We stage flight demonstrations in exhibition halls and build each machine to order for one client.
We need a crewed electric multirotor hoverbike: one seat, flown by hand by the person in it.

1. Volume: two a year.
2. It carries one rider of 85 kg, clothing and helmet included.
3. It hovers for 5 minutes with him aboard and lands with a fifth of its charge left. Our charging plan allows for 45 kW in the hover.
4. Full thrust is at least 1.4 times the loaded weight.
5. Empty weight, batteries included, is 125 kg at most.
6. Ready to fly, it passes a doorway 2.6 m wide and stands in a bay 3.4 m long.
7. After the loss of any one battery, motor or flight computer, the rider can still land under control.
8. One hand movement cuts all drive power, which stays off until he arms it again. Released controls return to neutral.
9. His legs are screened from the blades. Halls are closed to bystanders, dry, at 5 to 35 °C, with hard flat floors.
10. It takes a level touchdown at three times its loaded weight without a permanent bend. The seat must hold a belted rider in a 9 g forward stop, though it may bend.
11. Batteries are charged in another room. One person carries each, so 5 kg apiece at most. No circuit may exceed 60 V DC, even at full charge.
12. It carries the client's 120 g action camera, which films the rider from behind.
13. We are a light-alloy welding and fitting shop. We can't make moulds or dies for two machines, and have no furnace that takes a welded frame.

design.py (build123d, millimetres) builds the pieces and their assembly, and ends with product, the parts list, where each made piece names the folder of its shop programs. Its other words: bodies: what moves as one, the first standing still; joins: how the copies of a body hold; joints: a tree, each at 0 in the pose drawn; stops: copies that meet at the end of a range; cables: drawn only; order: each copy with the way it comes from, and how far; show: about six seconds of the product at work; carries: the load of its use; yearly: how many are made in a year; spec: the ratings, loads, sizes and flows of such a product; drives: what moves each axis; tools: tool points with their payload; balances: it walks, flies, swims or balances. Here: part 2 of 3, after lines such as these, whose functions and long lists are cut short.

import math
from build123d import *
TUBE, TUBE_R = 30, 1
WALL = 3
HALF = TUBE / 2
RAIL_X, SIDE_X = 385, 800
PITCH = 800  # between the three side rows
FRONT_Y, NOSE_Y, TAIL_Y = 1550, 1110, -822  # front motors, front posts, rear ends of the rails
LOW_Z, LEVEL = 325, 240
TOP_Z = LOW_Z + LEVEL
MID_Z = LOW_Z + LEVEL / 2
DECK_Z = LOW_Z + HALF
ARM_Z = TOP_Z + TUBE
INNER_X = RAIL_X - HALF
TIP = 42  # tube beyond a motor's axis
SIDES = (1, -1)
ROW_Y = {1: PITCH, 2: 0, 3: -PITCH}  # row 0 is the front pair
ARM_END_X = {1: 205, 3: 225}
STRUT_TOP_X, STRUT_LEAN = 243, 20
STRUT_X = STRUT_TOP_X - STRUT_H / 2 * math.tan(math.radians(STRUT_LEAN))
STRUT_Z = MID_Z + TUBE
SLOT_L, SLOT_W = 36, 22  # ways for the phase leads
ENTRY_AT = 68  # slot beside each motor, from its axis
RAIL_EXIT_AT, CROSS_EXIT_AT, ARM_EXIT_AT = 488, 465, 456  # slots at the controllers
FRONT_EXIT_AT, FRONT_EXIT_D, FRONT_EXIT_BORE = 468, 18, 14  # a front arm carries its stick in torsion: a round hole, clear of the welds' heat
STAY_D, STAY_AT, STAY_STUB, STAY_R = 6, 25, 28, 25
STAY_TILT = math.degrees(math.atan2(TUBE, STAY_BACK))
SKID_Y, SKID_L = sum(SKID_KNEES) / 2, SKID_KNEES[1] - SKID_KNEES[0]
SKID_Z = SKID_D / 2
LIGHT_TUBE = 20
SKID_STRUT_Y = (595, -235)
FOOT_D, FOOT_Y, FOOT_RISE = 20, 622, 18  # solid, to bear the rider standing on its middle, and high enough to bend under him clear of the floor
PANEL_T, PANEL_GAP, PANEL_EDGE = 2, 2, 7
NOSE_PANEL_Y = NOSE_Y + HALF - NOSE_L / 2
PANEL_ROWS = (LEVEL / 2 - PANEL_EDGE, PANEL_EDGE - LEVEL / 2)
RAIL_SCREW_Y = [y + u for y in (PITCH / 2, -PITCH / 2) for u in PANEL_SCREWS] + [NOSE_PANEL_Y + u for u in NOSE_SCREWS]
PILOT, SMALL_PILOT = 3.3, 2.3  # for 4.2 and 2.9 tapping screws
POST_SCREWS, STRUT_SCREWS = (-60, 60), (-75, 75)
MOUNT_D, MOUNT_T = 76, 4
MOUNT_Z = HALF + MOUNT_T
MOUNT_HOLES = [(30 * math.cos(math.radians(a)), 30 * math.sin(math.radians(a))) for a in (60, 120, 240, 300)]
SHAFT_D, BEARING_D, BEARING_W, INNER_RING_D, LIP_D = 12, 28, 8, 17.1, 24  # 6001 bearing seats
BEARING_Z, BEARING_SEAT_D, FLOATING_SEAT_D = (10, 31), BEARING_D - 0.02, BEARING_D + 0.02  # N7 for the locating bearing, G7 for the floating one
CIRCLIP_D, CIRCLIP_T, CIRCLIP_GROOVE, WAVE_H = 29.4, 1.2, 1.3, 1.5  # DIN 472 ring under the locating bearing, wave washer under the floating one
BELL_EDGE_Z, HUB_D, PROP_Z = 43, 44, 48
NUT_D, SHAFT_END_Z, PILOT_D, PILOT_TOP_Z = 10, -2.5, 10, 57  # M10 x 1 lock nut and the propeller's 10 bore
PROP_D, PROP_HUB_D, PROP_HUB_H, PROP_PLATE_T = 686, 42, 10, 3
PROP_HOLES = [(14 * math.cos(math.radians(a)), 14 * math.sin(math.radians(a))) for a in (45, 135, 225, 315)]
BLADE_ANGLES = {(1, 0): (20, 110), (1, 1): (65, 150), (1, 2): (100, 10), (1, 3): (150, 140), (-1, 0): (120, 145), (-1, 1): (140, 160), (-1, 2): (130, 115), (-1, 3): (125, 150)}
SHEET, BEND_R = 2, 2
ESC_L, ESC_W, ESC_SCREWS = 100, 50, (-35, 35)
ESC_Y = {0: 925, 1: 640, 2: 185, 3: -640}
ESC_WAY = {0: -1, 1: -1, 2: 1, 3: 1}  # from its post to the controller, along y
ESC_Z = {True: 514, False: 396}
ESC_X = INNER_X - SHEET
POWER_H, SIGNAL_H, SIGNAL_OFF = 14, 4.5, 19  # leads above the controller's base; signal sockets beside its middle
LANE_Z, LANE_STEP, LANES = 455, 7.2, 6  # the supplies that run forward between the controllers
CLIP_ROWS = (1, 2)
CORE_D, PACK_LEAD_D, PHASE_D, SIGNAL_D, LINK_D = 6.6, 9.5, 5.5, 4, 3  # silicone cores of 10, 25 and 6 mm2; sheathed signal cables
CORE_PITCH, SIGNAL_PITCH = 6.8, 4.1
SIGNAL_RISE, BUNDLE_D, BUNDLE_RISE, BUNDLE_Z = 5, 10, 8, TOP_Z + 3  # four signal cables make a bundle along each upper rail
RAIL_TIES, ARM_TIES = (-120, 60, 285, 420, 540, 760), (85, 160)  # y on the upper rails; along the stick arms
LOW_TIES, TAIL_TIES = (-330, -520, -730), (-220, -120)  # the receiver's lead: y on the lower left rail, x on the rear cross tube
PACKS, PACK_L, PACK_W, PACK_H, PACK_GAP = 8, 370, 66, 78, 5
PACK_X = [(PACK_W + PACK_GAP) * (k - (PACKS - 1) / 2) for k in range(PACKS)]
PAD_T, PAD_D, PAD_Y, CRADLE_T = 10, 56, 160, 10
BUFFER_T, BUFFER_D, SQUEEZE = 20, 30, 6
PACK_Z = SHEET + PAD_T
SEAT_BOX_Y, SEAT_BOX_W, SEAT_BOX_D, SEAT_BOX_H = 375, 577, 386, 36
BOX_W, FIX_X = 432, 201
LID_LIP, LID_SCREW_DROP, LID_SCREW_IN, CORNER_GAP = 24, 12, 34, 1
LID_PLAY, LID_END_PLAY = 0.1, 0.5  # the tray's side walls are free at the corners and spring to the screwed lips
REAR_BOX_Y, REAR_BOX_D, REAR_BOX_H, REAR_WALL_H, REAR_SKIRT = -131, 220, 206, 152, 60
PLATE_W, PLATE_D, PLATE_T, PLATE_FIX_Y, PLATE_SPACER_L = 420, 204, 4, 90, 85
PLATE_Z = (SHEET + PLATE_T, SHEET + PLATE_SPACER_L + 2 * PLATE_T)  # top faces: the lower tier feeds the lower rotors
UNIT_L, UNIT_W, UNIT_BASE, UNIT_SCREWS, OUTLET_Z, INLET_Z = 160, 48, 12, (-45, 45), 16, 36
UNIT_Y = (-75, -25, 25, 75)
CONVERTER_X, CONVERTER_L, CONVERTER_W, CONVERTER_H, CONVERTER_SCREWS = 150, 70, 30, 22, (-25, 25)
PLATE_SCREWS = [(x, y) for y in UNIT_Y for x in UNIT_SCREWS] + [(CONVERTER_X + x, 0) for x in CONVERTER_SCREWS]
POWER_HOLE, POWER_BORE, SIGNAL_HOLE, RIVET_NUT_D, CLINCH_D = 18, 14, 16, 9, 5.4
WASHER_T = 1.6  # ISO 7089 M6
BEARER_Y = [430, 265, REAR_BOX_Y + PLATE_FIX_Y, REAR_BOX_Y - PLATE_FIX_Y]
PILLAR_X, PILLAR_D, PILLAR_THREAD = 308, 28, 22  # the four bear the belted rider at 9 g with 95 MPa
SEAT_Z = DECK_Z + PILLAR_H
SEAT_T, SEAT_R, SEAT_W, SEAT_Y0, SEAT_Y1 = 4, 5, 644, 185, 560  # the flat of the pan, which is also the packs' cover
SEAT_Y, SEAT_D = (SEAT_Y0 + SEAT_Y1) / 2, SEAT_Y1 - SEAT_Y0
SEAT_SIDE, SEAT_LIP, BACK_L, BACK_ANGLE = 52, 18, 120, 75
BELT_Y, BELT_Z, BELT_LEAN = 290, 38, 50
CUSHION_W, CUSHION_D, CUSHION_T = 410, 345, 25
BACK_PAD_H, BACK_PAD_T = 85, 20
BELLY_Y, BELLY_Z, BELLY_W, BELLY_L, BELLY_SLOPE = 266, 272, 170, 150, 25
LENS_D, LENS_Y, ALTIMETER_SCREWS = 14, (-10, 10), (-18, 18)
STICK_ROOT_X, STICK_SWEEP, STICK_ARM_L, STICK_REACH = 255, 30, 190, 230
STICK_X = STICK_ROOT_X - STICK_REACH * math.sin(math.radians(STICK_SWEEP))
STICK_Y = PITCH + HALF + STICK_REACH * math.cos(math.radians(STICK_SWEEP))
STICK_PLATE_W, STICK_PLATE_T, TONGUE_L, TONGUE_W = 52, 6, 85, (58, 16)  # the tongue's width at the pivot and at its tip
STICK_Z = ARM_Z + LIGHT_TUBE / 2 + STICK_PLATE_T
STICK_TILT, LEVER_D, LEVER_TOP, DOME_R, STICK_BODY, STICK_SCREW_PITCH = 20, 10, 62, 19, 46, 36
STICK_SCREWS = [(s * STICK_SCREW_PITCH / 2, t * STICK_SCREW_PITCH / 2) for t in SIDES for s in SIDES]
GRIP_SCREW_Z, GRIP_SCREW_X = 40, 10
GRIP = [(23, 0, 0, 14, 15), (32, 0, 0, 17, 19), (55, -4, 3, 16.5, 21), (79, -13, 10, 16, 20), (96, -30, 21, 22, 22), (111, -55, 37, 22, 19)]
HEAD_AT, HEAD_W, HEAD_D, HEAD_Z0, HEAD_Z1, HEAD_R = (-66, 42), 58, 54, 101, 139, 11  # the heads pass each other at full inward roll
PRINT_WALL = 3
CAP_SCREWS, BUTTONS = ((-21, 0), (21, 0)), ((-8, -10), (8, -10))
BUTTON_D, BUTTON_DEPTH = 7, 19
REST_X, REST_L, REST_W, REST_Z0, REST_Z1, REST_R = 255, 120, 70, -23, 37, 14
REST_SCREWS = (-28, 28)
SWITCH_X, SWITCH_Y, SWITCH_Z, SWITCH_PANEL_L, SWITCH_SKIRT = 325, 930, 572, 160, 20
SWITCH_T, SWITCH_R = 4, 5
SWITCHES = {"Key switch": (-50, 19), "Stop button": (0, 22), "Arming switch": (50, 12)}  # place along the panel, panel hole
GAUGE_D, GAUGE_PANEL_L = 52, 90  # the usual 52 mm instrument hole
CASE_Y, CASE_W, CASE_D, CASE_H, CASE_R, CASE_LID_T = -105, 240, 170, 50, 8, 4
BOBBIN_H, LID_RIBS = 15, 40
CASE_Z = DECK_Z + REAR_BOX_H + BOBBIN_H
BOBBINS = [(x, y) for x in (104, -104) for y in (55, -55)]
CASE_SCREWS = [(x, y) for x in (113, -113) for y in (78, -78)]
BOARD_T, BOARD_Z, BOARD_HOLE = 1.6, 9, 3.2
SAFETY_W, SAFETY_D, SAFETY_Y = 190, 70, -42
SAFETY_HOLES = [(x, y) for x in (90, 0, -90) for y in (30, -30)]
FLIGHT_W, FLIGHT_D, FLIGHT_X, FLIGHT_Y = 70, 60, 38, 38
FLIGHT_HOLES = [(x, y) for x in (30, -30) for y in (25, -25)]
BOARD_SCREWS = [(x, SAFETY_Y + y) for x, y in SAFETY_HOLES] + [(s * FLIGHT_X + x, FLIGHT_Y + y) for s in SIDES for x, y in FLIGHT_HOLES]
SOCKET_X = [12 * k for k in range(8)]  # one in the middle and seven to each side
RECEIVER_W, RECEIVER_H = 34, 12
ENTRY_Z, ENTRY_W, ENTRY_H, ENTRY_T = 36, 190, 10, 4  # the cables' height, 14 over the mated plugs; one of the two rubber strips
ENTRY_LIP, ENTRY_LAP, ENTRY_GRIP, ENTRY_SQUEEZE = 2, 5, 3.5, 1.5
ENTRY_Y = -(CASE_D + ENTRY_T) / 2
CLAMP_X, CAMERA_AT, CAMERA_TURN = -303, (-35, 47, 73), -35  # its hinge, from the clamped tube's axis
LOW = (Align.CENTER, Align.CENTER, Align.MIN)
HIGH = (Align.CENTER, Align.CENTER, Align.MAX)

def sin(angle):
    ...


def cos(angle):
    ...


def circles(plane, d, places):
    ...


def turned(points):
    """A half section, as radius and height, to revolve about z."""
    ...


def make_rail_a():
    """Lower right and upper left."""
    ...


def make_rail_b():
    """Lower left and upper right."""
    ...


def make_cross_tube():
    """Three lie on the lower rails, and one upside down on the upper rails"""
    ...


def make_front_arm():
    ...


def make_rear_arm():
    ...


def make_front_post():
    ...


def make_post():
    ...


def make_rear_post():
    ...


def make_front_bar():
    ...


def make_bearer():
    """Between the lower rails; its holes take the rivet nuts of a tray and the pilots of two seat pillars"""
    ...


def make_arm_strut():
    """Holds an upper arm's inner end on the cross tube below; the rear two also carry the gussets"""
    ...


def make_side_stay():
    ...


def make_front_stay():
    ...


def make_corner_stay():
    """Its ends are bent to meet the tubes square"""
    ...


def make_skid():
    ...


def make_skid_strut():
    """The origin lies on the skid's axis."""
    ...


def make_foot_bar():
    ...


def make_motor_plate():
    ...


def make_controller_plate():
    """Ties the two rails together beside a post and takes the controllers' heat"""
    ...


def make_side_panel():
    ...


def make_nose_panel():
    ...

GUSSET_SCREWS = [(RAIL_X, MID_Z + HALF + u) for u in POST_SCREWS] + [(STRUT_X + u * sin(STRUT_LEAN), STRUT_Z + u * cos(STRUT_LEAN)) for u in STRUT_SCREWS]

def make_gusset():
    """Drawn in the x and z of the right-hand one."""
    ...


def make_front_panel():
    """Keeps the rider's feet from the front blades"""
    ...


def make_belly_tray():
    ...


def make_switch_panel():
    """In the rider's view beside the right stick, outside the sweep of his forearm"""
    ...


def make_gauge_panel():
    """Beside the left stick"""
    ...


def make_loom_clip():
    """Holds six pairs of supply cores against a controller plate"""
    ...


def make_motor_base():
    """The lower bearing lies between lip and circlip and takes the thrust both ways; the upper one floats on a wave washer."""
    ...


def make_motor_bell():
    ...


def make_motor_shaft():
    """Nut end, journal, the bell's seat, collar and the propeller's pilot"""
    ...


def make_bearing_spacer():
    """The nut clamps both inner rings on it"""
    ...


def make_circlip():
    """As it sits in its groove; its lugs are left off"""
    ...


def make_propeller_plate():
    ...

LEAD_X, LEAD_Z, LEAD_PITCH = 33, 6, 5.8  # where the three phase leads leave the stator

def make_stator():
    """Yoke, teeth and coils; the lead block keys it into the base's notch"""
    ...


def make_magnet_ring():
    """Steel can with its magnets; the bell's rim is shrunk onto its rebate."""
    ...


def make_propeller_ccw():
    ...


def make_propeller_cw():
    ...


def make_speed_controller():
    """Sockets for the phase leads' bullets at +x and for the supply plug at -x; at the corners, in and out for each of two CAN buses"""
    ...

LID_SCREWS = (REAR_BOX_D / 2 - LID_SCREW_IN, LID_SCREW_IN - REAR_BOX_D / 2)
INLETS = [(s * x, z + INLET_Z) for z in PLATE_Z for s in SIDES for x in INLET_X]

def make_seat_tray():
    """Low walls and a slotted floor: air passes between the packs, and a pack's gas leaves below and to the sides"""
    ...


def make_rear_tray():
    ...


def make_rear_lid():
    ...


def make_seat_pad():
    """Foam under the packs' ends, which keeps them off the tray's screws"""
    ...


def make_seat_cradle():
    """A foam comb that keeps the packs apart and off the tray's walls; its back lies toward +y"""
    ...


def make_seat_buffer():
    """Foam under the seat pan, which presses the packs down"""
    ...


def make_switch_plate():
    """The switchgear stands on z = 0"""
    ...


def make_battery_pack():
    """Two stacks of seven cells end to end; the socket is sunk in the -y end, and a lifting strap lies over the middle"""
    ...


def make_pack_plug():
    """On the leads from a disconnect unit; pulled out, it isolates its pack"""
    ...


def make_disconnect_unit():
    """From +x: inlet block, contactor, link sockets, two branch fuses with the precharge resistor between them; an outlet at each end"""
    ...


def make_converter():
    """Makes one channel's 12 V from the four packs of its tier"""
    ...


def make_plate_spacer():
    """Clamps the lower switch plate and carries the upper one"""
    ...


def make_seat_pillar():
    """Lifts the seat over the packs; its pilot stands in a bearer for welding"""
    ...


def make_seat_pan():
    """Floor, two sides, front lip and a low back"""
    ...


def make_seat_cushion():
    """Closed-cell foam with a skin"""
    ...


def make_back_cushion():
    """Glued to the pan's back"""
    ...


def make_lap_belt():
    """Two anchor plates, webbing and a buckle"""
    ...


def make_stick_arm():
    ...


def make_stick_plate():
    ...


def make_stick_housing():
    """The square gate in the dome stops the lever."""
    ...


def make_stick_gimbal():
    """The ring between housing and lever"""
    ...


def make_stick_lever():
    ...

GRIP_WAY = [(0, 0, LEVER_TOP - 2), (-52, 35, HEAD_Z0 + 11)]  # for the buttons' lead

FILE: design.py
def make_right_grip():
    with BuildPart() as part:
        with BuildSketch(Plane.XY.offset(HEAD_Z0)), Locations(HEAD_AT):
            RectangleRounded(HEAD_W, HEAD_D, HEAD_R)
        extrude(amount=HEAD_Z1 - HEAD_Z0)
        fillet(part.edges().group_by(Axis.Z)[0], 8)
        for z, x, y, half_w, half_d in GRIP:
            with BuildSketch(Plane.XY.offset(z)), Locations((x, y)):
                Ellipse(half_w, half_d)
        loft()
        with BuildSketch(Plane.XY.offset(HEAD_Z1)), Locations(HEAD_AT):
            RectangleRounded(HEAD_W - 2 * PRINT_WALL, HEAD_D - 2 * PRINT_WALL, HEAD_R - PRINT_WALL)
            with Locations(*[(x + math.copysign(2, x), y) for x, y in CAP_SCREWS]):
                SlotOverall(12, 8, mode=Mode.SUBTRACT)
        extrude(amount=HEAD_Z0 + 7 - HEAD_Z1, mode=Mode.SUBTRACT)
        extrude(circles(Plane((*HEAD_AT, HEAD_Z1)), SMALL_PILOT, CAP_SCREWS), -9, mode=Mode.SUBTRACT)
        Cylinder(LEVER_D / 2 + 0.15, LEVER_TOP, align=LOW, mode=Mode.SUBTRACT)
        start, end = map(Vector, GRIP_WAY)
        extrude(circles(Plane(start, z_dir=end - start), 5, [(0, 0)]), (end - start).length, mode=Mode.SUBTRACT)
        extrude(circles(Plane.YZ.offset(GRIP_SCREW_X), 8, [(0, GRIP_SCREW_Z)]), 15, mode=Mode.SUBTRACT)
        extrude(circles(Plane.YZ.offset(GRIP_SCREW_X), 4.4, [(0, GRIP_SCREW_Z)]), -18, mode=Mode.SUBTRACT)
    return part.part


def make_left_grip():
    with BuildPart() as part:
        add(make_right_grip())
        mirror(about=Plane.YZ, mode=Mode.REPLACE)
    return part.part


def make_grip_cap():
    with BuildPart() as part:
        with BuildSketch():
            RectangleRounded(HEAD_W, HEAD_D, HEAD_R)
        extrude(amount=PRINT_WALL)
        fillet(part.edges().group_by(Axis.Z)[-1], 2)
        extrude(circles(Plane.XY, 3.4, CAP_SCREWS), PRINT_WALL, mode=Mode.SUBTRACT)
        extrude(circles(Plane.XY, BUTTON_D + 0.4, BUTTONS), PRINT_WALL, mode=Mode.SUBTRACT)
    return part.part


def make_right_elbow_rest():
    """A hood over the front arm's inner end; the origin lies on the arm's axis."""
    with BuildPart() as part:
        for inset, mode in ((0, Mode.ADD), (PRINT_WALL, Mode.SUBTRACT)):
            with BuildPart(mode=mode) as hood:
                with Locations((0, 0, REST_Z0)):
                    Box(REST_L - 2 * inset, REST_W - 2 * inset, REST_Z1 - REST_Z0 - inset, align=LOW)
                fillet(hood.edges().filter_by(lambda e: e.center().Z > REST_Z0 + 1), REST_R - inset)
        extrude(circles(Plane.XY.offset(HALF), 14, [(x, 0) for x in REST_SCREWS]), REST_Z1 - HALF - 1)
        extrude(circles(Plane.XY.offset(HALF + 4), 9, [(x, 0) for x in REST_SCREWS]), REST_Z1, mode=Mode.SUBTRACT)
        extrude(circles(Plane.XY.offset(HALF), 4.8, [(x, 0) for x in REST_SCREWS]), 4, mode=Mode.SUBTRACT)
        with Locations((REST_L / 2, 0, HALF)):
            Box(TUBE, TUBE + 0.6, 2 * TUBE, align=HIGH, mode=Mode.SUBTRACT)
        with Locations(Pos(STICK_ROOT_X - REST_X, HALF, LIGHT_TUBE / 2 + 0.5) * Rot(0, 0, STICK_SWEEP) * Pos(0, 25)):
            Box(LIGHT_TUBE + 1, 44, 2 * TUBE, align=HIGH, mode=Mode.SUBTRACT)
    return part.part


def make_left_elbow_rest():
    with BuildPart() as part:
        add(make_right_elbow_rest())
        mirror(about=Plane.YZ, mode=Mode.REPLACE)
    return part.part


# ================================================================ electronics


def make_electronics_case():
    with BuildPart() as part:
        with BuildSketch():
            RectangleRounded(CASE_W, CASE_D, CASE_R)
        extrude(amount=CASE_H)
        with BuildSketch(Plane.XY.offset(PRINT_WALL)):
            RectangleRounded(CASE_W - 2 * PRINT_WALL, CASE_D - 2 * PRINT_WALL, CASE_R - PRINT_WALL)
            with Locations(*[(x + math.copysign(1, x), y + math.copysign(1, y)) for x, y in CASE_SCREWS]):
                RectangleRounded(11, 11, 4, mode=Mode.SUBTRACT)
        extrude(amount=CASE_H, mode=Mode.SUBTRACT)
        extrude(circles(Plane.XY, 7, BOARD_SCREWS), BOARD_Z)
        extrude(circles(Plane.XY.offset(BOARD_Z), SMALL_PILOT, BOARD_SCREWS), -7, mode=Mode.SUBTRACT)
        extrude(circles(Plane.XY.offset(CASE_H), SMALL_PILOT, CASE_SCREWS), -12, mode=Mode.SUBTRACT)
        extrude(circles(Plane.XY, 4.5, BOBBINS), PRINT_WALL, mode=Mode.SUBTRACT)
        # The cable entry is open at the top, so that the looms are laid in with their plugs on.
        floor = ENTRY_Z - ENTRY_H
        with Locations((0, ENTRY_Y, floor - PRINT_WALL)):
            Box(ENTRY_W + 2 * PRINT_WALL, ENTRY_T + 2 * ENTRY_LIP, CASE_H - floor + PRINT_WALL, align=LOW)
        with Locations((0, ENTRY_Y, floor)):
            Box(ENTRY_W, ENTRY_T, CASE_H, align=LOW, mode=Mode.SUBTRACT)
        with Locations((0, ENTRY_Y, floor + ENTRY_LAP)):
            Box(ENTRY_W - 2 * ENTRY_LAP, ENTRY_T + 2 * PRINT_WALL, CASE_H, align=LOW, mode=Mode.SUBTRACT)
    return part.part


def make_case_lid():
    with BuildPart() as part:
        with BuildSketch():
            RectangleRounded(CASE_W, CASE_D, CASE_R)
        extrude(amount=CASE_LID_T)
        fillet(part.edges().group_by(Axis.Z)[-1], 2.5)
        with BuildSketch():
            RectangleRounded(CASE_W - 2 * PRINT_WALL - 0.6, CASE_D - 2 * PRINT_WALL - 0.6, 5)
            RectangleRounded(CASE_W - 4 * PRINT_WALL, CASE_D - 4 * PRINT_WALL, 3, mode=Mode.SUBTRACT)
            with Locations(*CASE_SCREWS):
                Rectangle(12, 12, mode=Mode.SUBTRACT)
        extrude(amount=-3)
        with BuildSketch():
            with GridLocations(LID_RIBS, 0, 5, 1):
                Rectangle(2, CASE_D - 4 * PRINT_WALL)
            with GridLocations(0, LID_RIBS, 1, 3):
                Rectangle(CASE_W - 4 * PRINT_WALL, 2)
        extrude(amount=-6)
        extrude(circles(Plane.XY, 3.4, CASE_SCREWS), CASE_LID_T, mode=Mode.SUBTRACT)
        # An eave over the cable entry, and under it a grooved tongue that squeezes the two strips onto the cables.
        reach = CASE_H - ENTRY_Z - ENTRY_H + ENTRY_SQUEEZE
        with Locations((0, ENTRY_Y + PRINT_WALL / 2)):
            Box(ENTRY_W + 2 * PRINT_WALL, ENTRY_T + 2 * ENTRY_LIP + PRINT_WALL, CASE_LID_T, align=LOW)
        with Locations((0, ENTRY_Y)):
            Box(ENTRY_W - 2 * ENTRY_LAP - 0.6, ENTRY_T + 2 * ENTRY_LIP, reach + 3, align=HIGH)
        with Locations((0, ENTRY_Y, -reach)):
            Box(ENTRY_W, ENTRY_T, 3, align=HIGH, mode=Mode.SUBTRACT)
    return part.part


def make_entry_strip():
    """One half of the rubber that grips the case's fifteen cables; their axes lie in its upper edge."""
    with BuildPart() as part:
        with BuildSketch():
            Rectangle(ENTRY_W, ENTRY_H, align=(Align.CENTER, Align.MAX))
            with Locations(*[(x, 0) for x in sorted({s * x for s in SIDES for x in SOCKET_X})]):
                Circle(ENTRY_GRIP / 2, mode=Mode.SUBTRACT)
        extrude(amount=ENTRY_T / 2, both=True)
    return part.part


def board(width, depth, holes):
    with BuildPart() as part:
        with BuildSketch():
            Rectangle(width, depth)
            with Locations(*holes):
                Circle(BOARD_HOLE / 2, mode=Mode.SUBTRACT)
        extrude(amount=BOARD_T)
    return part.part


def make_safety_board():
    """Two separate channels of stop circuit and supplies, and all sockets"""
    return board(SAFETY_W, SAFETY_D, SAFETY_HOLES)


def make_flight_board():
    """One is the main, the other the backup"""
    return board(FLIGHT_W, FLIGHT_D, FLIGHT_HOLES)


def make_receiver():
    """On the rear cross tube, where its compass is far from the heavy currents"""
    with BuildPart() as part:
        with BuildSketch():
            RectangleRounded(RECEIVER_W, RECEIVER_W, 4)
        extrude(amount=RECEIVER_H)
    return part.part


def make_bobbin():
    """Soft and waisted: the case rides on four at 22 Hz, a quarter of the rotors' speed"""
    with BuildPart() as part:
        revolve(turned([(0, 0), (7.5, 0), (7.5, 2), (4, 4), (4, 8), (7.5, 10), (7.5, BOBBIN_H), (0, BOBBIN_H)]), Axis.Z)
        Cylinder(4 / 2, 6, align=HIGH)
        with Locations((0, 0, BOBBIN_H)):
            Cylinder(4 / 2, 6, align=HIGH, mode=Mode.SUBTRACT)
    return part.part


def make_altimeter():
    """Looks down through the belly tray"""
    with BuildPart() as part:
        with BuildSketch():
            RectangleRounded(48, 44, 4)
        extrude(amount=24)
        extrude(circles(Plane.XY, LENS_D, [(0, y) for y in LENS_Y]), -6)
        extrude(circles(Plane.XY, 4, [(x, 0) for x in ALTIMETER_SCREWS]), 8, mode=Mode.SUBTRACT)
    return part.part


SWITCH_THREAD, SWITCH_DEPTH = 10, 32


def panel_switch(name, head):
    d = SWITCHES[name][1]
    body = [(0, -SWITCH_DEPTH), (d / 2 - 1, -SWITCH_DEPTH), (d / 2 - 1, -SWITCH_THREAD), (d / 2, -SWITCH_THREAD), (d / 2, 0)]
    with BuildPart() as part:
        revolve(turned(body + head), Axis.Z)
    return part.part


def make_stop_button():
    """A mushroom head that lies 7 below the rim of its guard collar"""
    return panel_switch("Stop button", [(19, 0), (19, 26), (17.5, 26), (17.5, 3), (8, 3), (8, 11), (15, 11), (15, 15), (10, 18), (0, 19)])


def make_key_switch():
    """With its key in"""
    with BuildPart() as part:
        add(panel_switch("Key switch", [(11.5, 0), (11.5, 2), (9, 4), (0, 4)]))
        Box(7, 2, 12, align=LOW)
        with Locations((0, 0, 17)):
            Cylinder(9, 3, rotation=(90, 0, 0))
    return part.part


def make_arming_switch():
    """A toggle between two guard cheeks"""
    with BuildPart() as part:
        add(panel_switch("Arming switch", [(6, 6), (2, 6), (2.5, 18), (0, 19)]))
        Box(20, 30, 1.5, align=LOW)
        with GridLocations(18.5, 0, 2, 1):
            Box(1.5, 30, 20, align=LOW)
    return part.part


def make_battery_gauge():
    """Bezel, sunk screen and the sounder's holes"""
    r = GAUGE_D / 2
    with BuildPart() as part:
        revolve(turned([(0, -SWITCH_DEPTH), (r - 2, -SWITCH_DEPTH), (r - 2, -SWITCH_THREAD), (r, -SWITCH_THREAD), (r, 0), (r + 3, 0), (r + 3, 3), (r + 1, 5), (r - 2, 5), (r - 3, 3), (0, 3)]), Axis.Z)
        with Locations((0, 3, 3)):
            Box(34, 20, 0.5, align=HIGH, mode=Mode.SUBTRACT)
        extrude(circles(Plane.XY.offset(3), 2, [(x, -15) for x in (-4, 0, 4)]), -2, mode=Mode.SUBTRACT)
    return part.part


def make_push_button():
    with BuildPart() as part:
        revolve(turned([(0, -14), (4.75, -14), (4.75, -PRINT_WALL), (BUTTON_D / 2, -PRINT_WALL), (BUTTON_D / 2, 3), (2, 3), (2, 8), (0, 8)]), Axis.Z)
        with Locations((0, 0, -14)):
            Box(6, 0.6, BUTTON_DEPTH - 14, align=HIGH)
    return part.part


# ================================================================ camera

CAMERA_HINGE = Pos(CAMERA_AT) * Rot(0, 0, CAMERA_TURN)
CLAMP_SCREW_Y = -7


def make_camera_clamp():
    """C-clamp, ball-jointed arm and fork; the origin lies on the clamped tube's axis."""
    balls = [Vector(-3, 12, 34), Vector(-19, 30, 46), Vector(CAMERA_AT) - Vector(0, 0, 17)]
    with BuildPart() as part:
        with BuildSketch(Plane.YZ):
            with Locations((-4, 4)):
                RectangleRounded(46, 50, 5)
            with Locations((5, 1.5)):
                Rectangle(40, TUBE + 3, mode=Mode.SUBTRACT)
        extrude(amount=14, both=True)
        for start, end in zip(balls, balls[1:]):
            extrude(circles(Plane(start, z_dir=end - start), 14, [(0, 0)]), (end - start).length)
        for centre, r in zip(balls, (11, 12, 10)):
            with Locations(centre):
                Sphere(r)
        with Locations(CAMERA_HINGE * Pos(0, 0, -4)):
            Box(16, 14, 20)
            with Locations((0, 0, 6)):
                Box(6, 16, 20, mode=Mode.SUBTRACT)
        extrude(circles(Plane(CAMERA_HINGE * Rot(0, 90, 0)), 5.3, [(0, 0)]), 9, mode=Mode.SUBTRACT)
        extrude(circles(Plane(CAMERA_HINGE * Rot(0, 90, 0)), 5, [(0, 0)]), -9, mode=Mode.SUBTRACT)
        extrude(circles(Plane.XY, 6, [(0, CLAMP_SCREW_Y)]), 30, mode=Mode.SUBTRACT)
    return part.part


def make_camera():
    """The origin is its hinge; it looks along +y."""
    with BuildPart() as part:
        with Locations((0, 0, 11)):
            Box(60, 30, 42, align=LOW)
        fillet(part.edges(), 4)
        extrude(circles(Plane.XZ.offset(-15), 22, [(13, 37)]), -7)
        extrude(circles(Plane.XY.offset(53), 11, [(-15, 0)]), 1.5)
        with Locations((0, 0, -6)):
            Box(6, 13, 18, align=LOW)
        Cylinder(5.3 / 2, 8, rotation=(0, 90, 0), mode=Mode.SUBTRACT)
    return part.part


def thumb_screw(d, length, head_d, head_h):
    with BuildPart() as part:
        Cylinder(head_d / 2, head_h, align=LOW)
        fillet(part.edges().group_by(Axis.Z)[-1], 3)
        Cylinder(d / 2, length, align=HIGH)
    return part.part


# ================================================================ standard parts


def tube_plug(size):
    """Its ribs are drawn pressed flat"""
    with BuildPart() as part:
        with BuildSketch():
            RectangleRounded(size, size, 2)
        extrude(amount=3)
        chamfer(part.edges().group_by(Axis.Z)[-1], 0.8)
        with BuildSketch():
            RectangleRounded(size - 2 * WALL, size - 2 * WALL, 2)
            RectangleRounded(size - 2 * WALL - 3, size - 2 * WALL - 3, 1, mode=Mode.SUBTRACT)
        extrude(amount=-12)
    return part.part


def cable_tie(base, d, rise):
    """A mount on z = 0, with its tie round a cable along x"""
    with BuildPart() as part:
        with BuildSketch():
            RectangleRounded(base, base, 2)
        extrude(amount=rise - d / 2 - 0.5)
        extrude(circles(Plane.YZ, d + 2, [(0, rise)]), 2, both=True)
        extrude(circles(Plane.YZ, d, [(0, rise)]), 2, both=True, mode=Mode.SUBTRACT)
    return part.part


def oval_grommet(wall):
    """The wall's outside is z = 0."""
    with BuildPart() as part:
        for z, height, lip in ((0, 1.5, 4), (-wall, wall, 0), (-wall - 1.2, 1.2, 1.8)):
            with BuildSketch(Plane.XY.offset(z)):
                SlotOverall(SLOT_L + lip, SLOT_W + lip)
                SlotOverall(SLOT_L - 3, SLOT_W - 3, mode=Mode.SUBTRACT)
            extrude(amount=height)
    return part.part


def make_grommet(hole, bore, lip, wall=SHEET):
    a, b, c = bore / 2, hole / 2, hole / 2 + lip
    with BuildPart() as part:
        revolve(turned([(a, 2), (c, 2), (c, 0), (b, 0), (b, -wall), (b + 0.7, -wall), (b, -wall - 2), (a, -wall - 2)]), Axis.Z)
    return part.part


def ring(outside, bore, height, z=0):
    """A washer, a bearing's ring without balls and shields, or a set rivet nut without its bulge"""
    with BuildPart() as part:
        revolve(turned([(bore / 2, z), (outside / 2, z), (outside / 2, z + height), (bore / 2, z + height)]), Axis.Z)
    return part.part


def make_clinch_nut():
    with BuildPart() as part:
        revolve(turned([(2, -0.9), (CLINCH_D / 2, -0.9), (CLINCH_D / 2, 0), (3.95, 0), (3.95, 2), (2, 2)]), Axis.Z)
    return part.part


def nut(d, flats, height):
    with BuildPart() as part:
        with BuildSketch():
            RegularPolygon(flats / 2, 6, major_radius=False)
        extrude(amount=height)
        edge = 0.08 * flats
        revolve(turned([(d / 2, 0), (flats / 2, 0), (0.6 * flats, edge), (0.6 * flats, height - edge), (flats / 2, height), (d / 2, height)]), Axis.Z, mode=Mode.INTERSECT)
    return part.part


def lock_nut(d):
    flats, height, collar, top = {8: (13, 6.8, 6.1, 9.2), 10: (16, 8.4, 7.5, 11.4)}[d]
    with BuildPart() as part:
        add(nut(d, flats, height))
        edge = 0.15 * collar
        revolve(turned([(d / 2, height), (collar, height), (collar, top - edge), (collar - edge, top), (d / 2, top)]), Axis.Z)
    return part.part


def screw(d, length, head, socket, depth):
    """head: its outline as radius and height, from the shank up."""
    top = head[-1][1]
    with BuildPart() as part:
        revolve(turned([(0, -length), (0.4 * d, -length), (d / 2, 0.1 * d - length), *head, (0, top)]), Axis.Z)
        with BuildSketch(Plane.XY.offset(top)):
            RegularPolygon(socket / 2, 6, major_radius=False)
        extrude(amount=-depth, mode=Mode.SUBTRACT)
    return part.part


def cap_screw(d, length):
    r, key = {4: (3.5, 3), 5: (4.25, 4)}[d]
    return screw(d, length, [(d / 2, 0), (r, 0), (r, 0.9 * d), (0.9 * r, d)], key, 0.55 * d)


def button_screw(d, length):
    r, key = {3: (2.85, 2), 4: (3.8, 2.5), 6: (5.25, 4), 8: (7, 5)}[d]
    return screw(d, length, [(d / 2, 0), (r, 0), (r, 0.08 * d), (0.9 * r, 0.22 * d), (0.5 * r, 0.55 * d)], key, 0.35 * d)


def countersunk_screw(length):
    return screw(4, length, [(2, -2.48), (4.48, 0)], 2.5, 1.8)


def tapping_screw(d, length):
    r, height = {2.9: (2.75, 2.4), 4.2: (4, 3.5)}[d]
    with BuildPart() as part:
        revolve(turned([(0, -length), (0.1 * d, -length), (d / 2, 0.8 * d - length), (d / 2, 0), (r, 0), (r, 0.58 * height), (0.65 * r, height), (0, height)]), Axis.Z)
        with Locations((0, 0, height)), PolarLocations(0, 2, angular_range=180):
            Box(d, 0.2 * d, 0.55 * height, align=HIGH, mode=Mode.SUBTRACT)
    return part.part


# ================================================================ places

X, Y, Z = Vector(1, 0, 0), Vector(0, 1, 0), Vector(0, 0, 1)
FLIP = Rot(180, 0, 0)


def place(origin, z=Z, x=None):
    """A place with its z, and if it matters its x, along these directions."""
    return Location(Plane(Vector(origin), x_dir=x, z_dir=z))


def point(location, *local):
    return (location * Pos(*local)).position


def way(location, direction=Z):
    return point(location, direction) - location.position


class Drive:
    """One of the sixteen: side 1 is the right, row 0 the front."""

    def __init__(self, side, row, upper):
        self.side, self.row, self.upper = side, row, upper
        self.name = f"{'upper' if upper else 'lower'} {'right' if side > 0 else 'left'} {('front', 'first', 'second', 'third')[row]} rotor"
        self.sense = side * (1 if upper else -1)  # opposed within each station, and between the two rotors of each pack
        self.up = -Z if upper else Z
        level = TOP_Z if upper else LOW_Z
        self.tube = place((side * SIDE_X, ROW_Y[row], level + TUBE), self.up, -side * X) if row else place((side * RAIL_X, FRONT_Y, level), self.up, -Y)
        self.mount = self.tube * Pos(0, 0, MOUNT_Z)
        turn = Rot(0, 0, BLADE_ANGLES[side, row][not upper])
        self.rotor = Pos(self.mount.position) * turn * (FLIP if upper else Pos())
        self.propeller = Pos(point(self.mount, 0, 0, PROP_Z + PROP_HUB_H / 2)) * turn
        self.controller = place((side * ESC_X, ESC_Y[row], ESC_Z[upper]), -side * X, -ESC_WAY[row] * Y)
        if row == 0:
            self.exit = place((side * INNER_X, FRONT_Y - RAIL_EXIT_AT, level), -side * X, Y)
        elif row == 2 or not upper:
            self.exit = place((side * (SIDE_X - CROSS_EXIT_AT), ROW_Y[row] + ESC_WAY[row] * HALF, level + TUBE), ESC_WAY[row] * Y, X)
        else:
            self.exit = self.tube * Pos(ARM_EXIT_AT, 0, HALF) if row == 3 else None


DRIVES = [Drive(side, row, upper) for upper in (False, True) for row in range(4) for side in SIDES]
DRIVE = {(d.side, d.row, d.upper): d for d in DRIVES}
STATIONS = [(side, row) for row in range(4) for side in SIDES]
LEVELS = (LOW_Z, TOP_Z)
SEAT_BOX = Pos(0, SEAT_BOX_Y, DECK_Z)
REAR_BOX = Pos(0, REAR_BOX_Y, DECK_Z)
PLATES = [REAR_BOX * Pos(0, 0, z) * Rot(0, 0, turn) for z, turn in zip(PLATE_Z, (0, 180))]
PACK_PLACES = [SEAT_BOX * Pos(x, 0, PACK_Z + PACK_H / 2) for x in PACK_X]
GAUGE = Pos(-SWITCH_X, SWITCH_Y, SWITCH_Z)
RECEIVER = Pos(0, ROW_Y[3], LOW_Z + TUBE + HALF)
CASE = Pos(0, CASE_Y, CASE_Z)
SEAT = Pos(0, SEAT_Y, SEAT_Z)
STICKS = [Pos(s * STICK_X, STICK_Y, STICK_Z) for s in SIDES]
STICK_ARMS = [place((s * STICK_ROOT_X, PITCH + HALF, ARM_Z), s * Z, (-s * sin(STICK_SWEEP), cos(STICK_SWEEP), 0)) for s in SIDES]
CAPS = [stick * Pos(s * HEAD_AT[0], HEAD_AT[1], HEAD_Z1) for s, stick in zip(SIDES, STICKS)]
CLAMP = Pos(CLAMP_X, ROW_Y[3], ARM_Z)
BELLY = Pos(0, BELLY_Y, BELLY_Z)
CORNERS = [(s, t) for t in SIDES for s in SIDES]
BOX_FIXINGS = [Pos(s * FIX_X, y, DECK_Z + SHEET) for y in BEARER_Y[:2] for s in SIDES] + [PLATES[1] * Pos(s * FIX_X, t * PLATE_FIX_Y) for s, t in CORNERS]
BACK = SEAT * Pos(0, -SEAT_D / 2, SEAT_T + SEAT_R) * Rot(-BACK_ANGLE, 0, 0) * Pos(0, 0, -SEAT_R)
GUSSET_Y = ROW_Y[3] + HALF
SIDE_SCREWS = [(y, z) for y in RAIL_SCREW_Y for z in PANEL_ROWS] + [(NOSE_Y, z) for z in POST_SCREWS]


def inlet_side(y):
    """Every other unit of a tier has its inlet on the right."""
    return 1 if UNIT_Y.index(y) % 2 else -1


# Each tube end that takes a plug, with the tube's name.
def tube_of(d):
    if d.row == 0:
        return f"Rail {'A' if (d.side > 0) != d.upper else 'B'}-{d.upper + 1}"
    if d.row == 2 or not d.upper:
        return f"Cross tube-{4 if d.upper else d.row}"
    return f"{'Front' if d.row == 1 else 'Rear'} arm-{SIDES.index(d.side) + 1}"


PLUGS = [(d.tube * Pos(-TIP, 0) * Rot(0, -90, 0), tube_of(d)) for d in DRIVES]
PLUGS += [(d.tube * Pos(FRONT_Y - TAIL_Y, 0) * Rot(0, 90, 0), tube_of(d)) for d in DRIVES if d.row == 0]
PLUGS += [(d.tube * Pos(SIDE_X - ARM_END_X[3], 0) * Rot(0, 90, 0), tube_of(d)) for d in DRIVES if d.row == 3 and d.upper]

AT = {
    "Rail A": [DRIVE[1, 0, False].tube, DRIVE[-1, 0, True].tube],
    "Rail B": [DRIVE[-1, 0, False].tube, DRIVE[1, 0, True].tube],
    "Cross tube": [DRIVE[-ESC_WAY[row], row, False].tube for row in ROW_Y] + [DRIVE[ESC_WAY[2], 2, True].tube],
    "Front arm": [DRIVE[s, 1, True].tube for s in SIDES],
    "Rear arm": [DRIVE[s, 3, True].tube for s in SIDES],
    "Front post": [place((s * RAIL_X, NOSE_Y, MID_Z), s * X, Z) for s in SIDES],
    "Post": [place((s * RAIL_X, ROW_Y[row], MID_Z + HALF), Y, Z) for row in (1, 2) for s in SIDES],
    "Rear post": [place((s * RAIL_X, ROW_Y[3], MID_Z + HALF), Y, Z) for s in SIDES],
    "Front bar": [place((0, NOSE_Y, MID_Z), -Z, X)],
    "Front panel": [place((0, NOSE_Y + HALF, MID_Z), Y, X)],
    "Arm strut": [place((s * STRUT_X, ROW_Y[row], STRUT_Z), s * Y, (s * sin(STRUT_LEAN), 0, cos(STRUT_LEAN))) for row in (3, 1) for s in SIDES],
    "Bearer": [Pos(0, y, LOW_Z) for y in BEARER_Y],
    "Seat pillar": [Pos(s * PILLAR_X, y, DECK_Z) for y in BEARER_Y[:2] for s in SIDES],
    "Motor plate": [d.tube * Pos(0, 0, HALF) for d in DRIVES],
    "Controller plate": [place((s * INNER_X, ESC_Y[row], MID_Z), -s * X, -s * Y) for s, row in STATIONS],
    "Side stay": [place((s * (SIDE_X + STAY_AT), t * PITCH / 2, z + TUBE), Z, Y) for z in LEVELS for s, t in CORNERS],
    "Front stay": [Pos(0, FRONT_Y + STAY_AT, z) for z in LEVELS],
    "Corner stay": [place((s * (RAIL_X + HALF), FRONT_Y + STAY_AT, z), (0, -s * sin(STAY_TILT), -s * cos(STAY_TILT)), s * X) for z in LEVELS for s in SIDES],
    "Skid": [place((s * RAIL_X, SKID_Y, SKID_Z), X, Y) for s in SIDES],
    "Skid strut": [place((s * RAIL_X, y, SKID_Z), -Y, Z) for y in SKID_STRUT_Y for s in SIDES],
    "Foot bar": [place((0, FOOT_Y, SKID_Z + FOOT_RISE), -Y, X)],
    "Stick arm": STICK_ARMS,
    "Stick plate": [stick * place((0, 0, -STICK_PLATE_T / 2), s * Z, s * X) for s, stick in zip(SIDES, STICKS)],
    "Switch panel": [Pos(SWITCH_X, SWITCH_Y, SWITCH_Z)],
    "Gauge panel": [GAUGE * Rot(0, 0, 180)],
    "Belly tray": [BELLY],
    "Tube plug": [at for at, _ in PLUGS],
    "Arm plug": [arm * Pos(STICK_ARM_L, 0) * Rot(0, 90, 0) for arm in STICK_ARMS],
    "Signal tie": [place((-INNER_X, y, LOW_Z), X, Y) for y in LOW_TIES] + [place((x, ROW_Y[3] + HALF, LOW_Z + TUBE), Y, X) for x in TAIL_TIES],
    "Bundle tie": [place((s * INNER_X, y, BUNDLE_Z), -s * X, Y) for s in SIDES for y in RAIL_TIES] + [place(point(arm, x, 0, 0) - Z * LIGHT_TUBE / 2, -Z, way(arm, X)) for arm in STICK_ARMS for x in ARM_TIES],
    "Slot grommet": [d.tube * Pos(ENTRY_AT, 0, HALF) for d in DRIVES] + [d.exit for d in DRIVES if d.exit],
    "Arm grommet": [DRIVE[s, 1, True].tube * Pos(FRONT_EXIT_AT, 0, HALF) for s in SIDES],
    "Rivet nut": [Pos(s * FIX_X, y, DECK_Z) for y in BEARER_Y for s in SIDES],
    "Side panel": [place((s * (RAIL_X + HALF), t * PITCH / 2, MID_Z), s * X, Y) for s, t in CORNERS],
    "Nose panel": [place((s * (RAIL_X + HALF), NOSE_PANEL_Y, MID_Z), s * X, Y) for s in SIDES],
    "Gusset": [place((0, GUSSET_Y + PANEL_T * (s > 0), 0), -s * Y, s * X) for s in SIDES],
    "Panel screw": [place((s * (RAIL_X + HALF + PANEL_T), y, MID_Z + z), s * X) for s in SIDES for y, z in SIDE_SCREWS]
    + [place((s * x, GUSSET_Y + PANEL_T, z), Y) for s in SIDES for x, z in GUSSET_SCREWS],
    "Speed controller": [d.controller for d in DRIVES],
    "Controller screw": [d.controller * Pos(x, 0, -SHEET) * FLIP for d in DRIVES for x in ESC_SCREWS],
    "Loom clip": [place((s * ESC_X, ESC_Y[row], LANE_Z), -s * X, Y) for row in CLIP_ROWS for s in SIDES],
    "Clip screw": [place((s * INNER_X, ESC_Y[row], LANE_Z), s * X) for row in CLIP_ROWS for s in SIDES],
    "Motor base": [d.mount for d in DRIVES],
    "Stator": [d.mount for d in DRIVES],
    "Bearing outer ring": [d.mount * Pos(0, 0, z) for d in DRIVES for z in BEARING_Z],
    "Bearing inner ring": [d.mount * Pos(0, 0, z) for d in DRIVES for z in BEARING_Z],
    "Circlip": [d.mount * Pos(0, 0, BEARING_Z[0]) for d in DRIVES],
    "Wave washer": [d.mount * Pos(0, 0, BEARING_Z[1] - WAVE_H) for d in DRIVES],
    "Bearing spacer": [d.mount * Pos(0, 0, BEARING_Z[0] + BEARING_W) for d in DRIVES],
    "Motor shaft": [d.rotor for d in DRIVES],
    "Shaft nut": [d.mount * Pos(0, 0, BEARING_Z[0]) * FLIP for d in DRIVES],
    "Motor bell": [d.rotor for d in DRIVES],
    "Magnet ring": [d.rotor for d in DRIVES],
    "Propeller CCW": [d.propeller for d in DRIVES if d.sense > 0],
    "Propeller CW": [d.propeller for d in DRIVES if d.sense < 0],
    "Propeller plate": [d.rotor * Pos(0, 0, PROP_Z + PROP_HUB_H) for d in DRIVES],
    "Propeller screw": [d.rotor * Pos(x, y, PROP_Z + PROP_HUB_H + PROP_PLATE_T) for d in DRIVES for x, y in PROP_HOLES],
    "Motor screw": [d.mount * Pos(x, y, -MOUNT_T) * FLIP for d in DRIVES for x, y in MOUNT_HOLES],
    "Seat tray": [SEAT_BOX],
    "Rear tray": [REAR_BOX],
    "Rear lid": [REAR_BOX * Pos(0, 0, REAR_BOX_H - SHEET)],
    "Seat pad": [SEAT_BOX * Pos(0, t * PAD_Y, SHEET) for t in SIDES],
    "Seat cradle": [SEAT_BOX * place((0, t * PAD_Y, PACK_Z), Z, t * X) for t in SIDES],
    "Seat buffer": [Pos(0, SEAT_BOX_Y + t * PAD_Y, SEAT_Z - BUFFER_T) for t in SIDES],
    "Battery pack": PACK_PLACES,
    "Pack plug": [at * Pos(0, -PACK_L / 2) for at in PACK_PLACES],
    "Switch plate": PLATES,
    "Disconnect unit": [plate * place((0, y, 0), Z, inlet_side(y) * X) for plate in PLATES for y in UNIT_Y],
    "Converter": [plate * Pos(CONVERTER_X, 0) for plate in PLATES],
    "Unit screw": [plate * Pos(x, y, -PLATE_T) * FLIP for plate in PLATES for x, y in PLATE_SCREWS],
    "Plate spacer": [PLATES[0] * Pos(s * FIX_X, t * PLATE_FIX_Y) for s, t in CORNERS],
    "Box washer": BOX_FIXINGS,
    "Box screw": [at * Pos(0, 0, WASHER_T) for at in BOX_FIXINGS],
    "Power grommet": [plate * place((s * BOX_W / 2, y, OUTLET_Z), s * X) for plate in PLATES for s in SIDES for y in UNIT_Y],
    "Lead grommet": [REAR_BOX * place((x, REAR_BOX_D / 2, z), Y, X) for x, z in INLETS],
    "Signal grommet": [plate * place((BOX_W / 2, 0, OUTLET_Z), X) for plate in PLATES],
    "Clinch nut": [REAR_BOX * place((s * (BOX_W / 2 - SHEET), y, REAR_BOX_H - LID_SCREW_DROP), -s * X) for s in SIDES for y in LID_SCREWS] + [CASE * Pos(x, y, -BOBBIN_H - SHEET) * FLIP for x, y in BOBBINS],
    "Lid screw": [REAR_BOX * place((s * (BOX_W / 2 + LID_PLAY + SHEET), y, REAR_BOX_H - LID_SCREW_DROP), s * X) for s in SIDES for y in LID_SCREWS],
    "Seat pan": [SEAT],
    "Seat cushion": [SEAT * Pos(0, (SEAT_D - CUSHION_D) / 2, SEAT_T)],
    "Back cushion": [BACK * Pos(0, BACK_PAD_H / 2 - BACK_L)],
    "Seat screw": [Pos(s * PILLAR_X, y, SEAT_Z + SEAT_T) for y in BEARER_Y[:2] for s in SIDES],
    "Lap belt": [Pos(0, BELT_Y, SEAT_Z + BELT_Z) * Rot(-BELT_LEAN, 0, 0)],
    "Belt screw": [place((s * (SEAT_W / 2 + SEAT_R - 3), BELT_Y, SEAT_Z + BELT_Z), -s * X) for s in SIDES],
    "Belt nut": [place((s * (SEAT_W / 2 + SEAT_R + SEAT_T), BELT_Y, SEAT_Z + BELT_Z), s * X) for s in SIDES],
    "Stick housing": STICKS,

    "Stick gimbal": STICKS,
    "Stick lever": STICKS,
    "Stick screw": [stick * Pos(x, y) for stick in STICKS for x, y in STICK_SCREWS],
    "Right grip": STICKS[:1],
    "Left grip": STICKS[1:],
    "Grip screw": [stick * place((s * GRIP_SCREW_X, 0, GRIP_SCREW_Z), s * X) for s, stick in zip(SIDES, STICKS)],
    "Grip cap": CAPS,
    "Cap screw": [cap * Pos(x, y, PRINT_WALL) for cap in CAPS for x, y in CAP_SCREWS],
    "Thumb button": [cap * Pos(x, y, PRINT_WALL) for cap in CAPS for x, y in BUTTONS],
    "Button nut": [cap * Pos(x, y, PRINT_WALL) for cap in CAPS for x, y in BUTTONS],
    "Right elbow rest": [Pos(REST_X, PITCH, ARM_Z)],
    "Left elbow rest": [Pos(-REST_X, PITCH, ARM_Z)],
    "Rest screw": [Pos(s * REST_X + x, PITCH, ARM_Z + HALF + 4) for s in SIDES for x in REST_SCREWS],
    **{name: [Pos(SWITCH_X, SWITCH_Y + y, SWITCH_Z + SWITCH_T)] for name, (y, _) in SWITCHES.items()},
    **{f"{name} nut": [Pos(SWITCH_X, SWITCH_Y + y, SWITCH_Z) * FLIP] for name, (y, _) in SWITCHES.items()},
    "Battery gauge": [GAUGE * Pos(0, 0, SWITCH_T)],
    "Gauge nut": [GAUGE * FLIP],
    "Bobbin": [CASE * Pos(x, y, -BOBBIN_H) for x, y in BOBBINS],
    "Electronics case": [CASE],
    "Case screw": [CASE * Pos(x, y, PRINT_WALL) for x, y in BOBBINS],
    "Safety board": [CASE * Pos(0, SAFETY_Y, BOARD_Z)],
    "Flight board": [CASE * Pos(s * FLIGHT_X, FLIGHT_Y, BOARD_Z) for s in SIDES],
    "Board screw": [CASE * Pos(x, y, BOARD_Z + BOARD_T) for x, y in BOARD_SCREWS],
    "Entry strip": [CASE * place((0, ENTRY_Y, ENTRY_Z), -t * Y, X) for t in SIDES],
    "Case lid": [CASE * Pos(0, 0, CASE_H)],
    "Case lid screw": [CASE * Pos(x, y, CASE_H + CASE_LID_T) for x, y in CASE_SCREWS],
    "Receiver": [RECEIVER],
    "Altimeter": [BELLY * Pos(0, 0, SHEET)],
    "Altimeter screw": [BELLY * Pos(x, 0) * FLIP for x in ALTIMETER_SCREWS],
    "Camera clamp": [CLAMP],
    "Clamp screw": [CLAMP * Pos(0, CLAMP_SCREW_Y, HALF + 20)],
    "Camera": [CLAMP * CAMERA_HINGE],
    "Camera screw": [CLAMP * CAMERA_HINGE * place((8, 0, 0), X)],
}


def copies(name, piece):
    return [at * piece for at in AT[name]]


if __name__ == "__main__":
    assembly = Compound(children=[
        *copies("Rail A", make_rail_a()),  # Rail A
        *copies("Rail B", make_rail_b()),  # Rail B
        *copies("Cross tube", make_cross_tube()),  # Cross tube
        *copies("Front arm", make_front_arm()),  # Front arm
        *copies("Rear arm", make_rear_arm()),  # Rear arm
        *copies("Front post", make_front_post()),  # Front post
        *copies("Post", make_post()),  # Post
        *copies("Rear post", make_rear_post()),  # Rear post
        *copies("Front bar", make_front_bar()),  # Front bar
        *copies("Front panel", make_front_panel()),  # Front panel
        *copies("Arm strut", make_arm_strut()),  # Arm strut
        *copies("Bearer", make_bearer()),  # Bearer
        *copies("Seat pillar", make_seat_pillar()),  # Seat pillar
        *copies("Motor plate", make_motor_plate()),  # Motor plate
        *copies("Controller plate", make_controller_plate()),  # Controller plate
        *copies("Side stay", make_side_stay()),  # Side stay
        *copies("Front stay", make_front_stay()),  # Front stay
        *copies("Corner stay", make_corner_stay()),  # Corner stay
        *copies("Skid", make_skid()),  # Skid
        *copies("Skid strut", make_skid_strut()),  # Skid strut
        *copies("Foot bar", make_foot_bar()),  # Foot bar
        *copies("Stick arm", make_stick_arm()),  # Stick arm
        *copies("Stick plate", make_stick_plate()),  # Stick plate
        *copies("Switch panel", make_switch_panel()),  # Switch panel
        *copies("Gauge panel", make_gauge_panel()),  # Gauge panel
        *copies("Belly tray", make_belly_tray()),  # Belly tray
        *copies("Tube plug", tube_plug(TUBE)),  # Tube plug
        *copies("Arm plug", tube_plug(LIGHT_TUBE)),  # Arm plug
        *copies("Slot grommet", oval_grommet(WALL)),  # Slot grommet
        *copies("Arm grommet", make_grommet(FRONT_EXIT_D, FRONT_EXIT_BORE, 2.5, WALL)),  # Arm grommet
        *copies("Signal tie", cable_tie(19, SIGNAL_D, SIGNAL_RISE)),  # Signal tie
        *copies("Bundle tie", cable_tie(19, BUNDLE_D, BUNDLE_RISE)),  # Bundle tie
        *copies("Rivet nut", ring(RIVET_NUT_D, 6, 14, -14)),  # Rivet nut
        *copies("Side panel", make_side_panel()),  # Side panel
        *copies("Nose panel", make_nose_panel()),  # Nose panel
        *copies("Gusset", make_gusset()),  # Gusset
        *copies("Panel screw", tapping_screw(4.2, 9.5)),  # Panel screw
        *copies("Speed controller", make_speed_controller()),  # Speed controller
        *copies("Controller screw", button_screw(4, 8)),  # Controller screw
        *copies("Loom clip", make_loom_clip()),  # Loom clip
        *copies("Clip screw", tapping_screw(2.9, 8)),  # Clip screw
        *copies("Motor base", make_motor_base()),  # Motor base
        *copies("Stator", make_stator()),  # Stator
        *copies("Bearing outer ring", ring(BEARING_D, INNER_RING_D + 0.6, BEARING_W)),  # Bearing outer ring
        *copies("Bearing inner ring", ring(INNER_RING_D, SHAFT_D, BEARING_W)),  # Bearing inner ring
        *copies("Circlip", make_circlip()),  # Circlip
        *copies("Wave washer", ring(27, 22, WAVE_H)),  # Wave washer
        *copies("Bearing spacer", make_bearing_spacer()),  # Bearing spacer
        *copies("Motor shaft", make_motor_shaft()),  # Motor shaft
        *copies("Shaft nut", lock_nut(NUT_D)),  # Shaft nut
        *copies("Motor bell", make_motor_bell()),  # Motor bell
        *copies("Magnet ring", make_magnet_ring()),  # Magnet ring
        *copies("Propeller CCW", make_propeller_ccw()),  # Propeller CCW
        *copies("Propeller CW", make_propeller_cw()),  # Propeller CW
        *copies("Propeller plate", make_propeller_plate()),  # Propeller plate
        *copies("Propeller screw", cap_screw(4, 20)),  # Propeller screw
        *copies("Motor screw", cap_screw(5, 14)),  # Motor screw
        *copies("Seat tray", make_seat_tray()),  # Seat tray
        *copies("Rear tray", make_rear_tray()),  # Rear tray
        *copies("Rear lid", make_rear_lid()),  # Rear lid
        *copies("Seat pad", make_seat_pad()),  # Seat pad
        *copies("Seat cradle", make_seat_cradle()),  # Seat cradle
        *copies("Seat buffer", make_seat_buffer()),  # Seat buffer
        *copies("Battery pack", make_battery_pack()),  # Battery pack
        *copies("Pack plug", make_pack_plug()),  # Pack plug
        *copies("Switch plate", make_switch_plate()),  # Switch plate
        *copies("Disconnect unit", make_disconnect_unit()),  # Disconnect unit
        *copies("Converter", make_converter()),  # Converter
        *copies("Unit screw", countersunk_screw(12)),  # Unit screw
        *copies("Plate spacer", make_plate_spacer()),  # Plate spacer
        *copies("Box washer", ring(12, 6.4, WASHER_T)),  # Box washer
        *copies("Box screw", button_screw(6, 16)),  # Box screw
        *copies("Power grommet", make_grommet(POWER_HOLE, POWER_BORE, 2.5)),  # Power grommet
        *copies("Lead grommet", oval_grommet(SHEET)),  # Lead grommet
        *copies("Signal grommet", make_grommet(SIGNAL_HOLE, SIGNAL_D, 1.5)),  # Signal grommet
        *copies("Clinch nut", make_clinch_nut()),  # Clinch nut
        *copies("Lid screw", button_screw(4, 8)),  # Lid screw
        *copies("Seat pan", make_seat_pan()),  # Seat pan
        *copies("Seat cushion", make_seat_cushion()),  # Seat cushion
        *copies("Back cushion", make_back_cushion()),  # Back cushion
        *copies("Seat screw", button_screw(8, 20)),  # Seat screw
        *copies("Lap belt", make_lap_belt()),  # Lap belt
        *copies("Belt screw", button_screw(8, 20)),  # Belt screw
        *copies("Belt nut", lock_nut(8)),  # Belt nut
        *copies("Stick housing", make_stick_housing()),  # Stick housing
        *copies("Stick gimbal", make_stick_gimbal()),  # Stick gimbal
        *copies("Stick lever", make_stick_lever()),  # Stick lever
        *copies("Stick screw", button_screw(3, 12)),  # Stick screw
        *copies("Right grip", make_right_grip()),  # Right grip
        *copies("Left grip", make_left_grip()),  # Left grip
        *copies("Grip screw", cap_screw(4, 16)),  # Grip screw
        *copies("Grip cap", make_grip_cap()),  # Grip cap
        *copies("Cap screw", tapping_screw(2.9, 9.5)),  # Cap screw
        *copies("Thumb button", make_push_button()),  # Thumb button
        *copies("Button nut", nut(BUTTON_D, 10, 2)),  # Button nut
        *copies("Right elbow rest", make_right_elbow_rest()),  # Right elbow rest
        *copies("Left elbow rest", make_left_elbow_rest()),  # Left elbow rest
        *copies("Rest screw", tapping_screw(4.2, 13)),  # Rest screw
        *copies("Key switch", make_key_switch()),  # Key switch
        *copies("Stop button", make_stop_button()),  # Stop button
        *copies("Arming switch", make_arming_switch()),  # Arming switch
        *copies("Key switch nut", nut(19, 22, 4)),  # Key switch nut
        *copies("Stop button nut", nut(22, 27, 5)),  # Stop button nut
        *copies("Arming switch nut", nut(12, 15, 3)),  # Arming switch nut
        *copies("Battery gauge", make_battery_gauge()),  # Battery gauge
        *copies("Gauge nut", ring(GAUGE_D + 9, GAUGE_D, 5)),  # Gauge nut
        *copies("Bobbin", make_bobbin()),  # Bobbin
        *copies("Electronics case", make_electronics_case()),  # Electronics case
        *copies("Case screw", button_screw(4, 8)),  # Case screw
        *copies("Safety board", make_safety_board()),  # Safety board
        *copies("Flight board", make_flight_board()),  # Flight board
        *copies("Board screw", tapping_screw(2.9, 8)),  # Board screw
        *copies("Entry strip", make_entry_strip()),  # Entry strip
        *copies("Case lid", make_case_lid()),  # Case lid
        *copies("Case lid screw", tapping_screw(2.9, 13)),  # Case lid screw
        *copies("Receiver", make_receiver()),  # Receiver
        *copies("Altimeter", make_altimeter()),  # Altimeter
        *copies("Altimeter screw", button_screw(4, 8)),  # Altimeter screw
        *copies("Camera clamp", make_camera_clamp()),  # Camera clamp
        *copies("Clamp screw", thumb_screw(6, 20, 13, 48)),  # Clamp screw
        *copies("Camera", make_camera()),  # Camera
        *copies("Camera screw", thumb_screw(5, 17, 12, 22)),  # Camera screw
    ])


# ================================================================ wiring

RIBBON_CORES, RIBBON_PITCH = 20, 1.27
BLACK, RED, GREY = "black rubber", "red rubber", "grey rubber"


def cable(d, finish, corners, body="frame"):
    """A cable along straight runs, with a bend of three diameters' radius at each corner."""
    corners = [Vector(c) for c in corners]
    ways = [(b - a).normalized() for a, b in zip(corners, corners[1:])]
    through = [(corners[0], ways[0])]
    for corner, before, after in zip(corners[1:], ways, ways[1:]):
        reach = 3.02 * d * math.tan(math.radians(before.get_angle(after)) / 2)
        through += [(corner - before * reach, before), (corner + after * reach, after)]
    through.append((corners[-1], ways[-1]))
    kept = [p for p, q in zip(through, through[1:]) if (p[0] - q[0]).length > 0.5] + through[-1:]
    return {"d": d, "finish": finish, "through": [[body, [round(v, 2) for v in at], [round(v, 4) for v in along]] for at, along in kept]}


def side_by_side(corners, across, off):
    """The corners of the lead that lies `off` from the middle of a flat bundle; across is the way it spreads on each run."""
    corners = [Vector(c) for c in corners]
    ways = [(b - a).normalized() for a, b in zip(corners, corners[1:])]
    spread = [(a - w * a.dot(w)).normalized() for a, w in zip(across, ways)]
    mitres = [spread[0], *[(a + b) / (1 + a.dot(b)) for a, b in zip(spread, spread[1:])], spread[-1]]
    return [c + m * off for c, m in zip(corners, mitres)]


def phase_leads(d):
    """From the stator into the tube, along it, and out to the controller."""
    s, u, z, level = d.side, ESC_WAY[d.row], ESC_Z[d.upper], d.tube.position.Z
    x, y = s * (ESC_X - POWER_H), ROW_Y.get(d.row)
    end = point(d.controller, ESC_L / 2, 0, POWER_H)
    last = [end - Y * (u * 24), end]
    first = lambda k: [point(d.mount, a, k * LEAD_PITCH, b) for a, b in ((LEAD_X, LEAD_Z), (ENTRY_AT - 10, LEAD_Z), (ENTRY_AT + 12, -MOUNT_Z))]
    flat = way(d.mount, Y)
    if d.row == 1 and d.upper:
        # Gathered into a triangle under the tube's top wall, they turn down through the round hole.
        x, leads = SIDE_X - FRONT_EXIT_AT, []
        for k in (-1, 0, 1):
            aside, out = k * flat.Y * LEAD_PITCH, LEAD_PITCH / math.sqrt(3) * (-0.5 if k else 1)
            high = level + PHASE_D + out
            down = [(s * (x - out), y + aside / 2, c) for c in (high, z - aside)]
            leads.append(cable(PHASE_D, BLACK, [*first(k), (s * (x + 100), y + aside, high), *down, *[c - Z * aside for c in last]]))
        return leads
    if d.row == 0:
        y = FRONT_Y - RAIL_EXIT_AT
        corners, across = [(s * RAIL_X, y + 100, level), (s * RAIL_X, y + 13, level), (s * 338, y - 29, level), *last], [Z] * 4
    elif d.row == 2 or not d.upper:
        x = SIDE_X - CROSS_EXIT_AT
        corners, across = [(s * (x + 100), y, level), (s * (x + 13), y, level), (s * 304, y + u * 48, level + 1), *last], [Z] * 4
    else:
        x = SIDE_X - ARM_EXIT_AT
        corners, across = [(s * (x + 100), y, level), (s * (x + 12), y, level), (s * 320, y - u * 2, 553), (s * 318, y + u * 46, z + 6), *last], [Y * u, Y * u, Y * u + Z, Z, Z]
    order = -1 if flat.dot(across[0]) < -0.5 else 1
    halfway = (first(0)[-1] + Vector(corners[1])) / 2
    twist = lambda k: halfway + (flat + across[0] * order).normalized() * (k * LEAD_PITCH)
    return [cable(PHASE_D, BLACK, [*first(k), twist(k), *side_by_side(corners, across, order * k * LEAD_PITCH)[1:]]) for k in (-1, 0, 1)]


# The rows that each pack feeds, right and left, from the rearmost disconnect unit on: two opposite stations, whose rotors turn opposite ways.
FEEDS = [(3, 0), (0, 3), (1, 2), (2, 1)]


def supply(d):
    """From a branch fuse to its controller: a plus and a minus core of 10 mm2, side by side."""
    s, up, top, x = d.side, 1 if d.upper else -1, ESC_Z[d.upper], ESC_X - POWER_H
    y, z = REAR_BOX_Y + UNIT_Y[[pair[s < 0] for pair in FEEDS].index(d.row)], PLATES[d.upper].position.Z + OUTLET_Z
    lane = top if d.row == 3 else LANE_Z + up * LANE_STEP * (d.row + 0.5)
    along = {
        0: [(735, lane), (825, top)],
        1: [(440, lane), (550, top)],
        2: [(262, lane), (262, top)],
        3: [(-270, top), (-340, top + 8), (-430, top + 4), (-510, top)],
    }[d.row]
    corners = [(s * a, y, c) for a, c in ((UNIT_L / 2, z), (240, z), (295 if d.upper else 318, lane), (x, lane))] + [(s * x, b, c) for b, c in along] + [point(d.controller, -ESC_L / 2, 0, POWER_H)]
    across = [Y] * 3 + [X * (s if d.row == 3 else -s)] * (len(along) + 1)
    return [cable(CORE_D, BLACK, side_by_side(corners, across, k * CORE_PITCH / 2)) for k in SIDES]
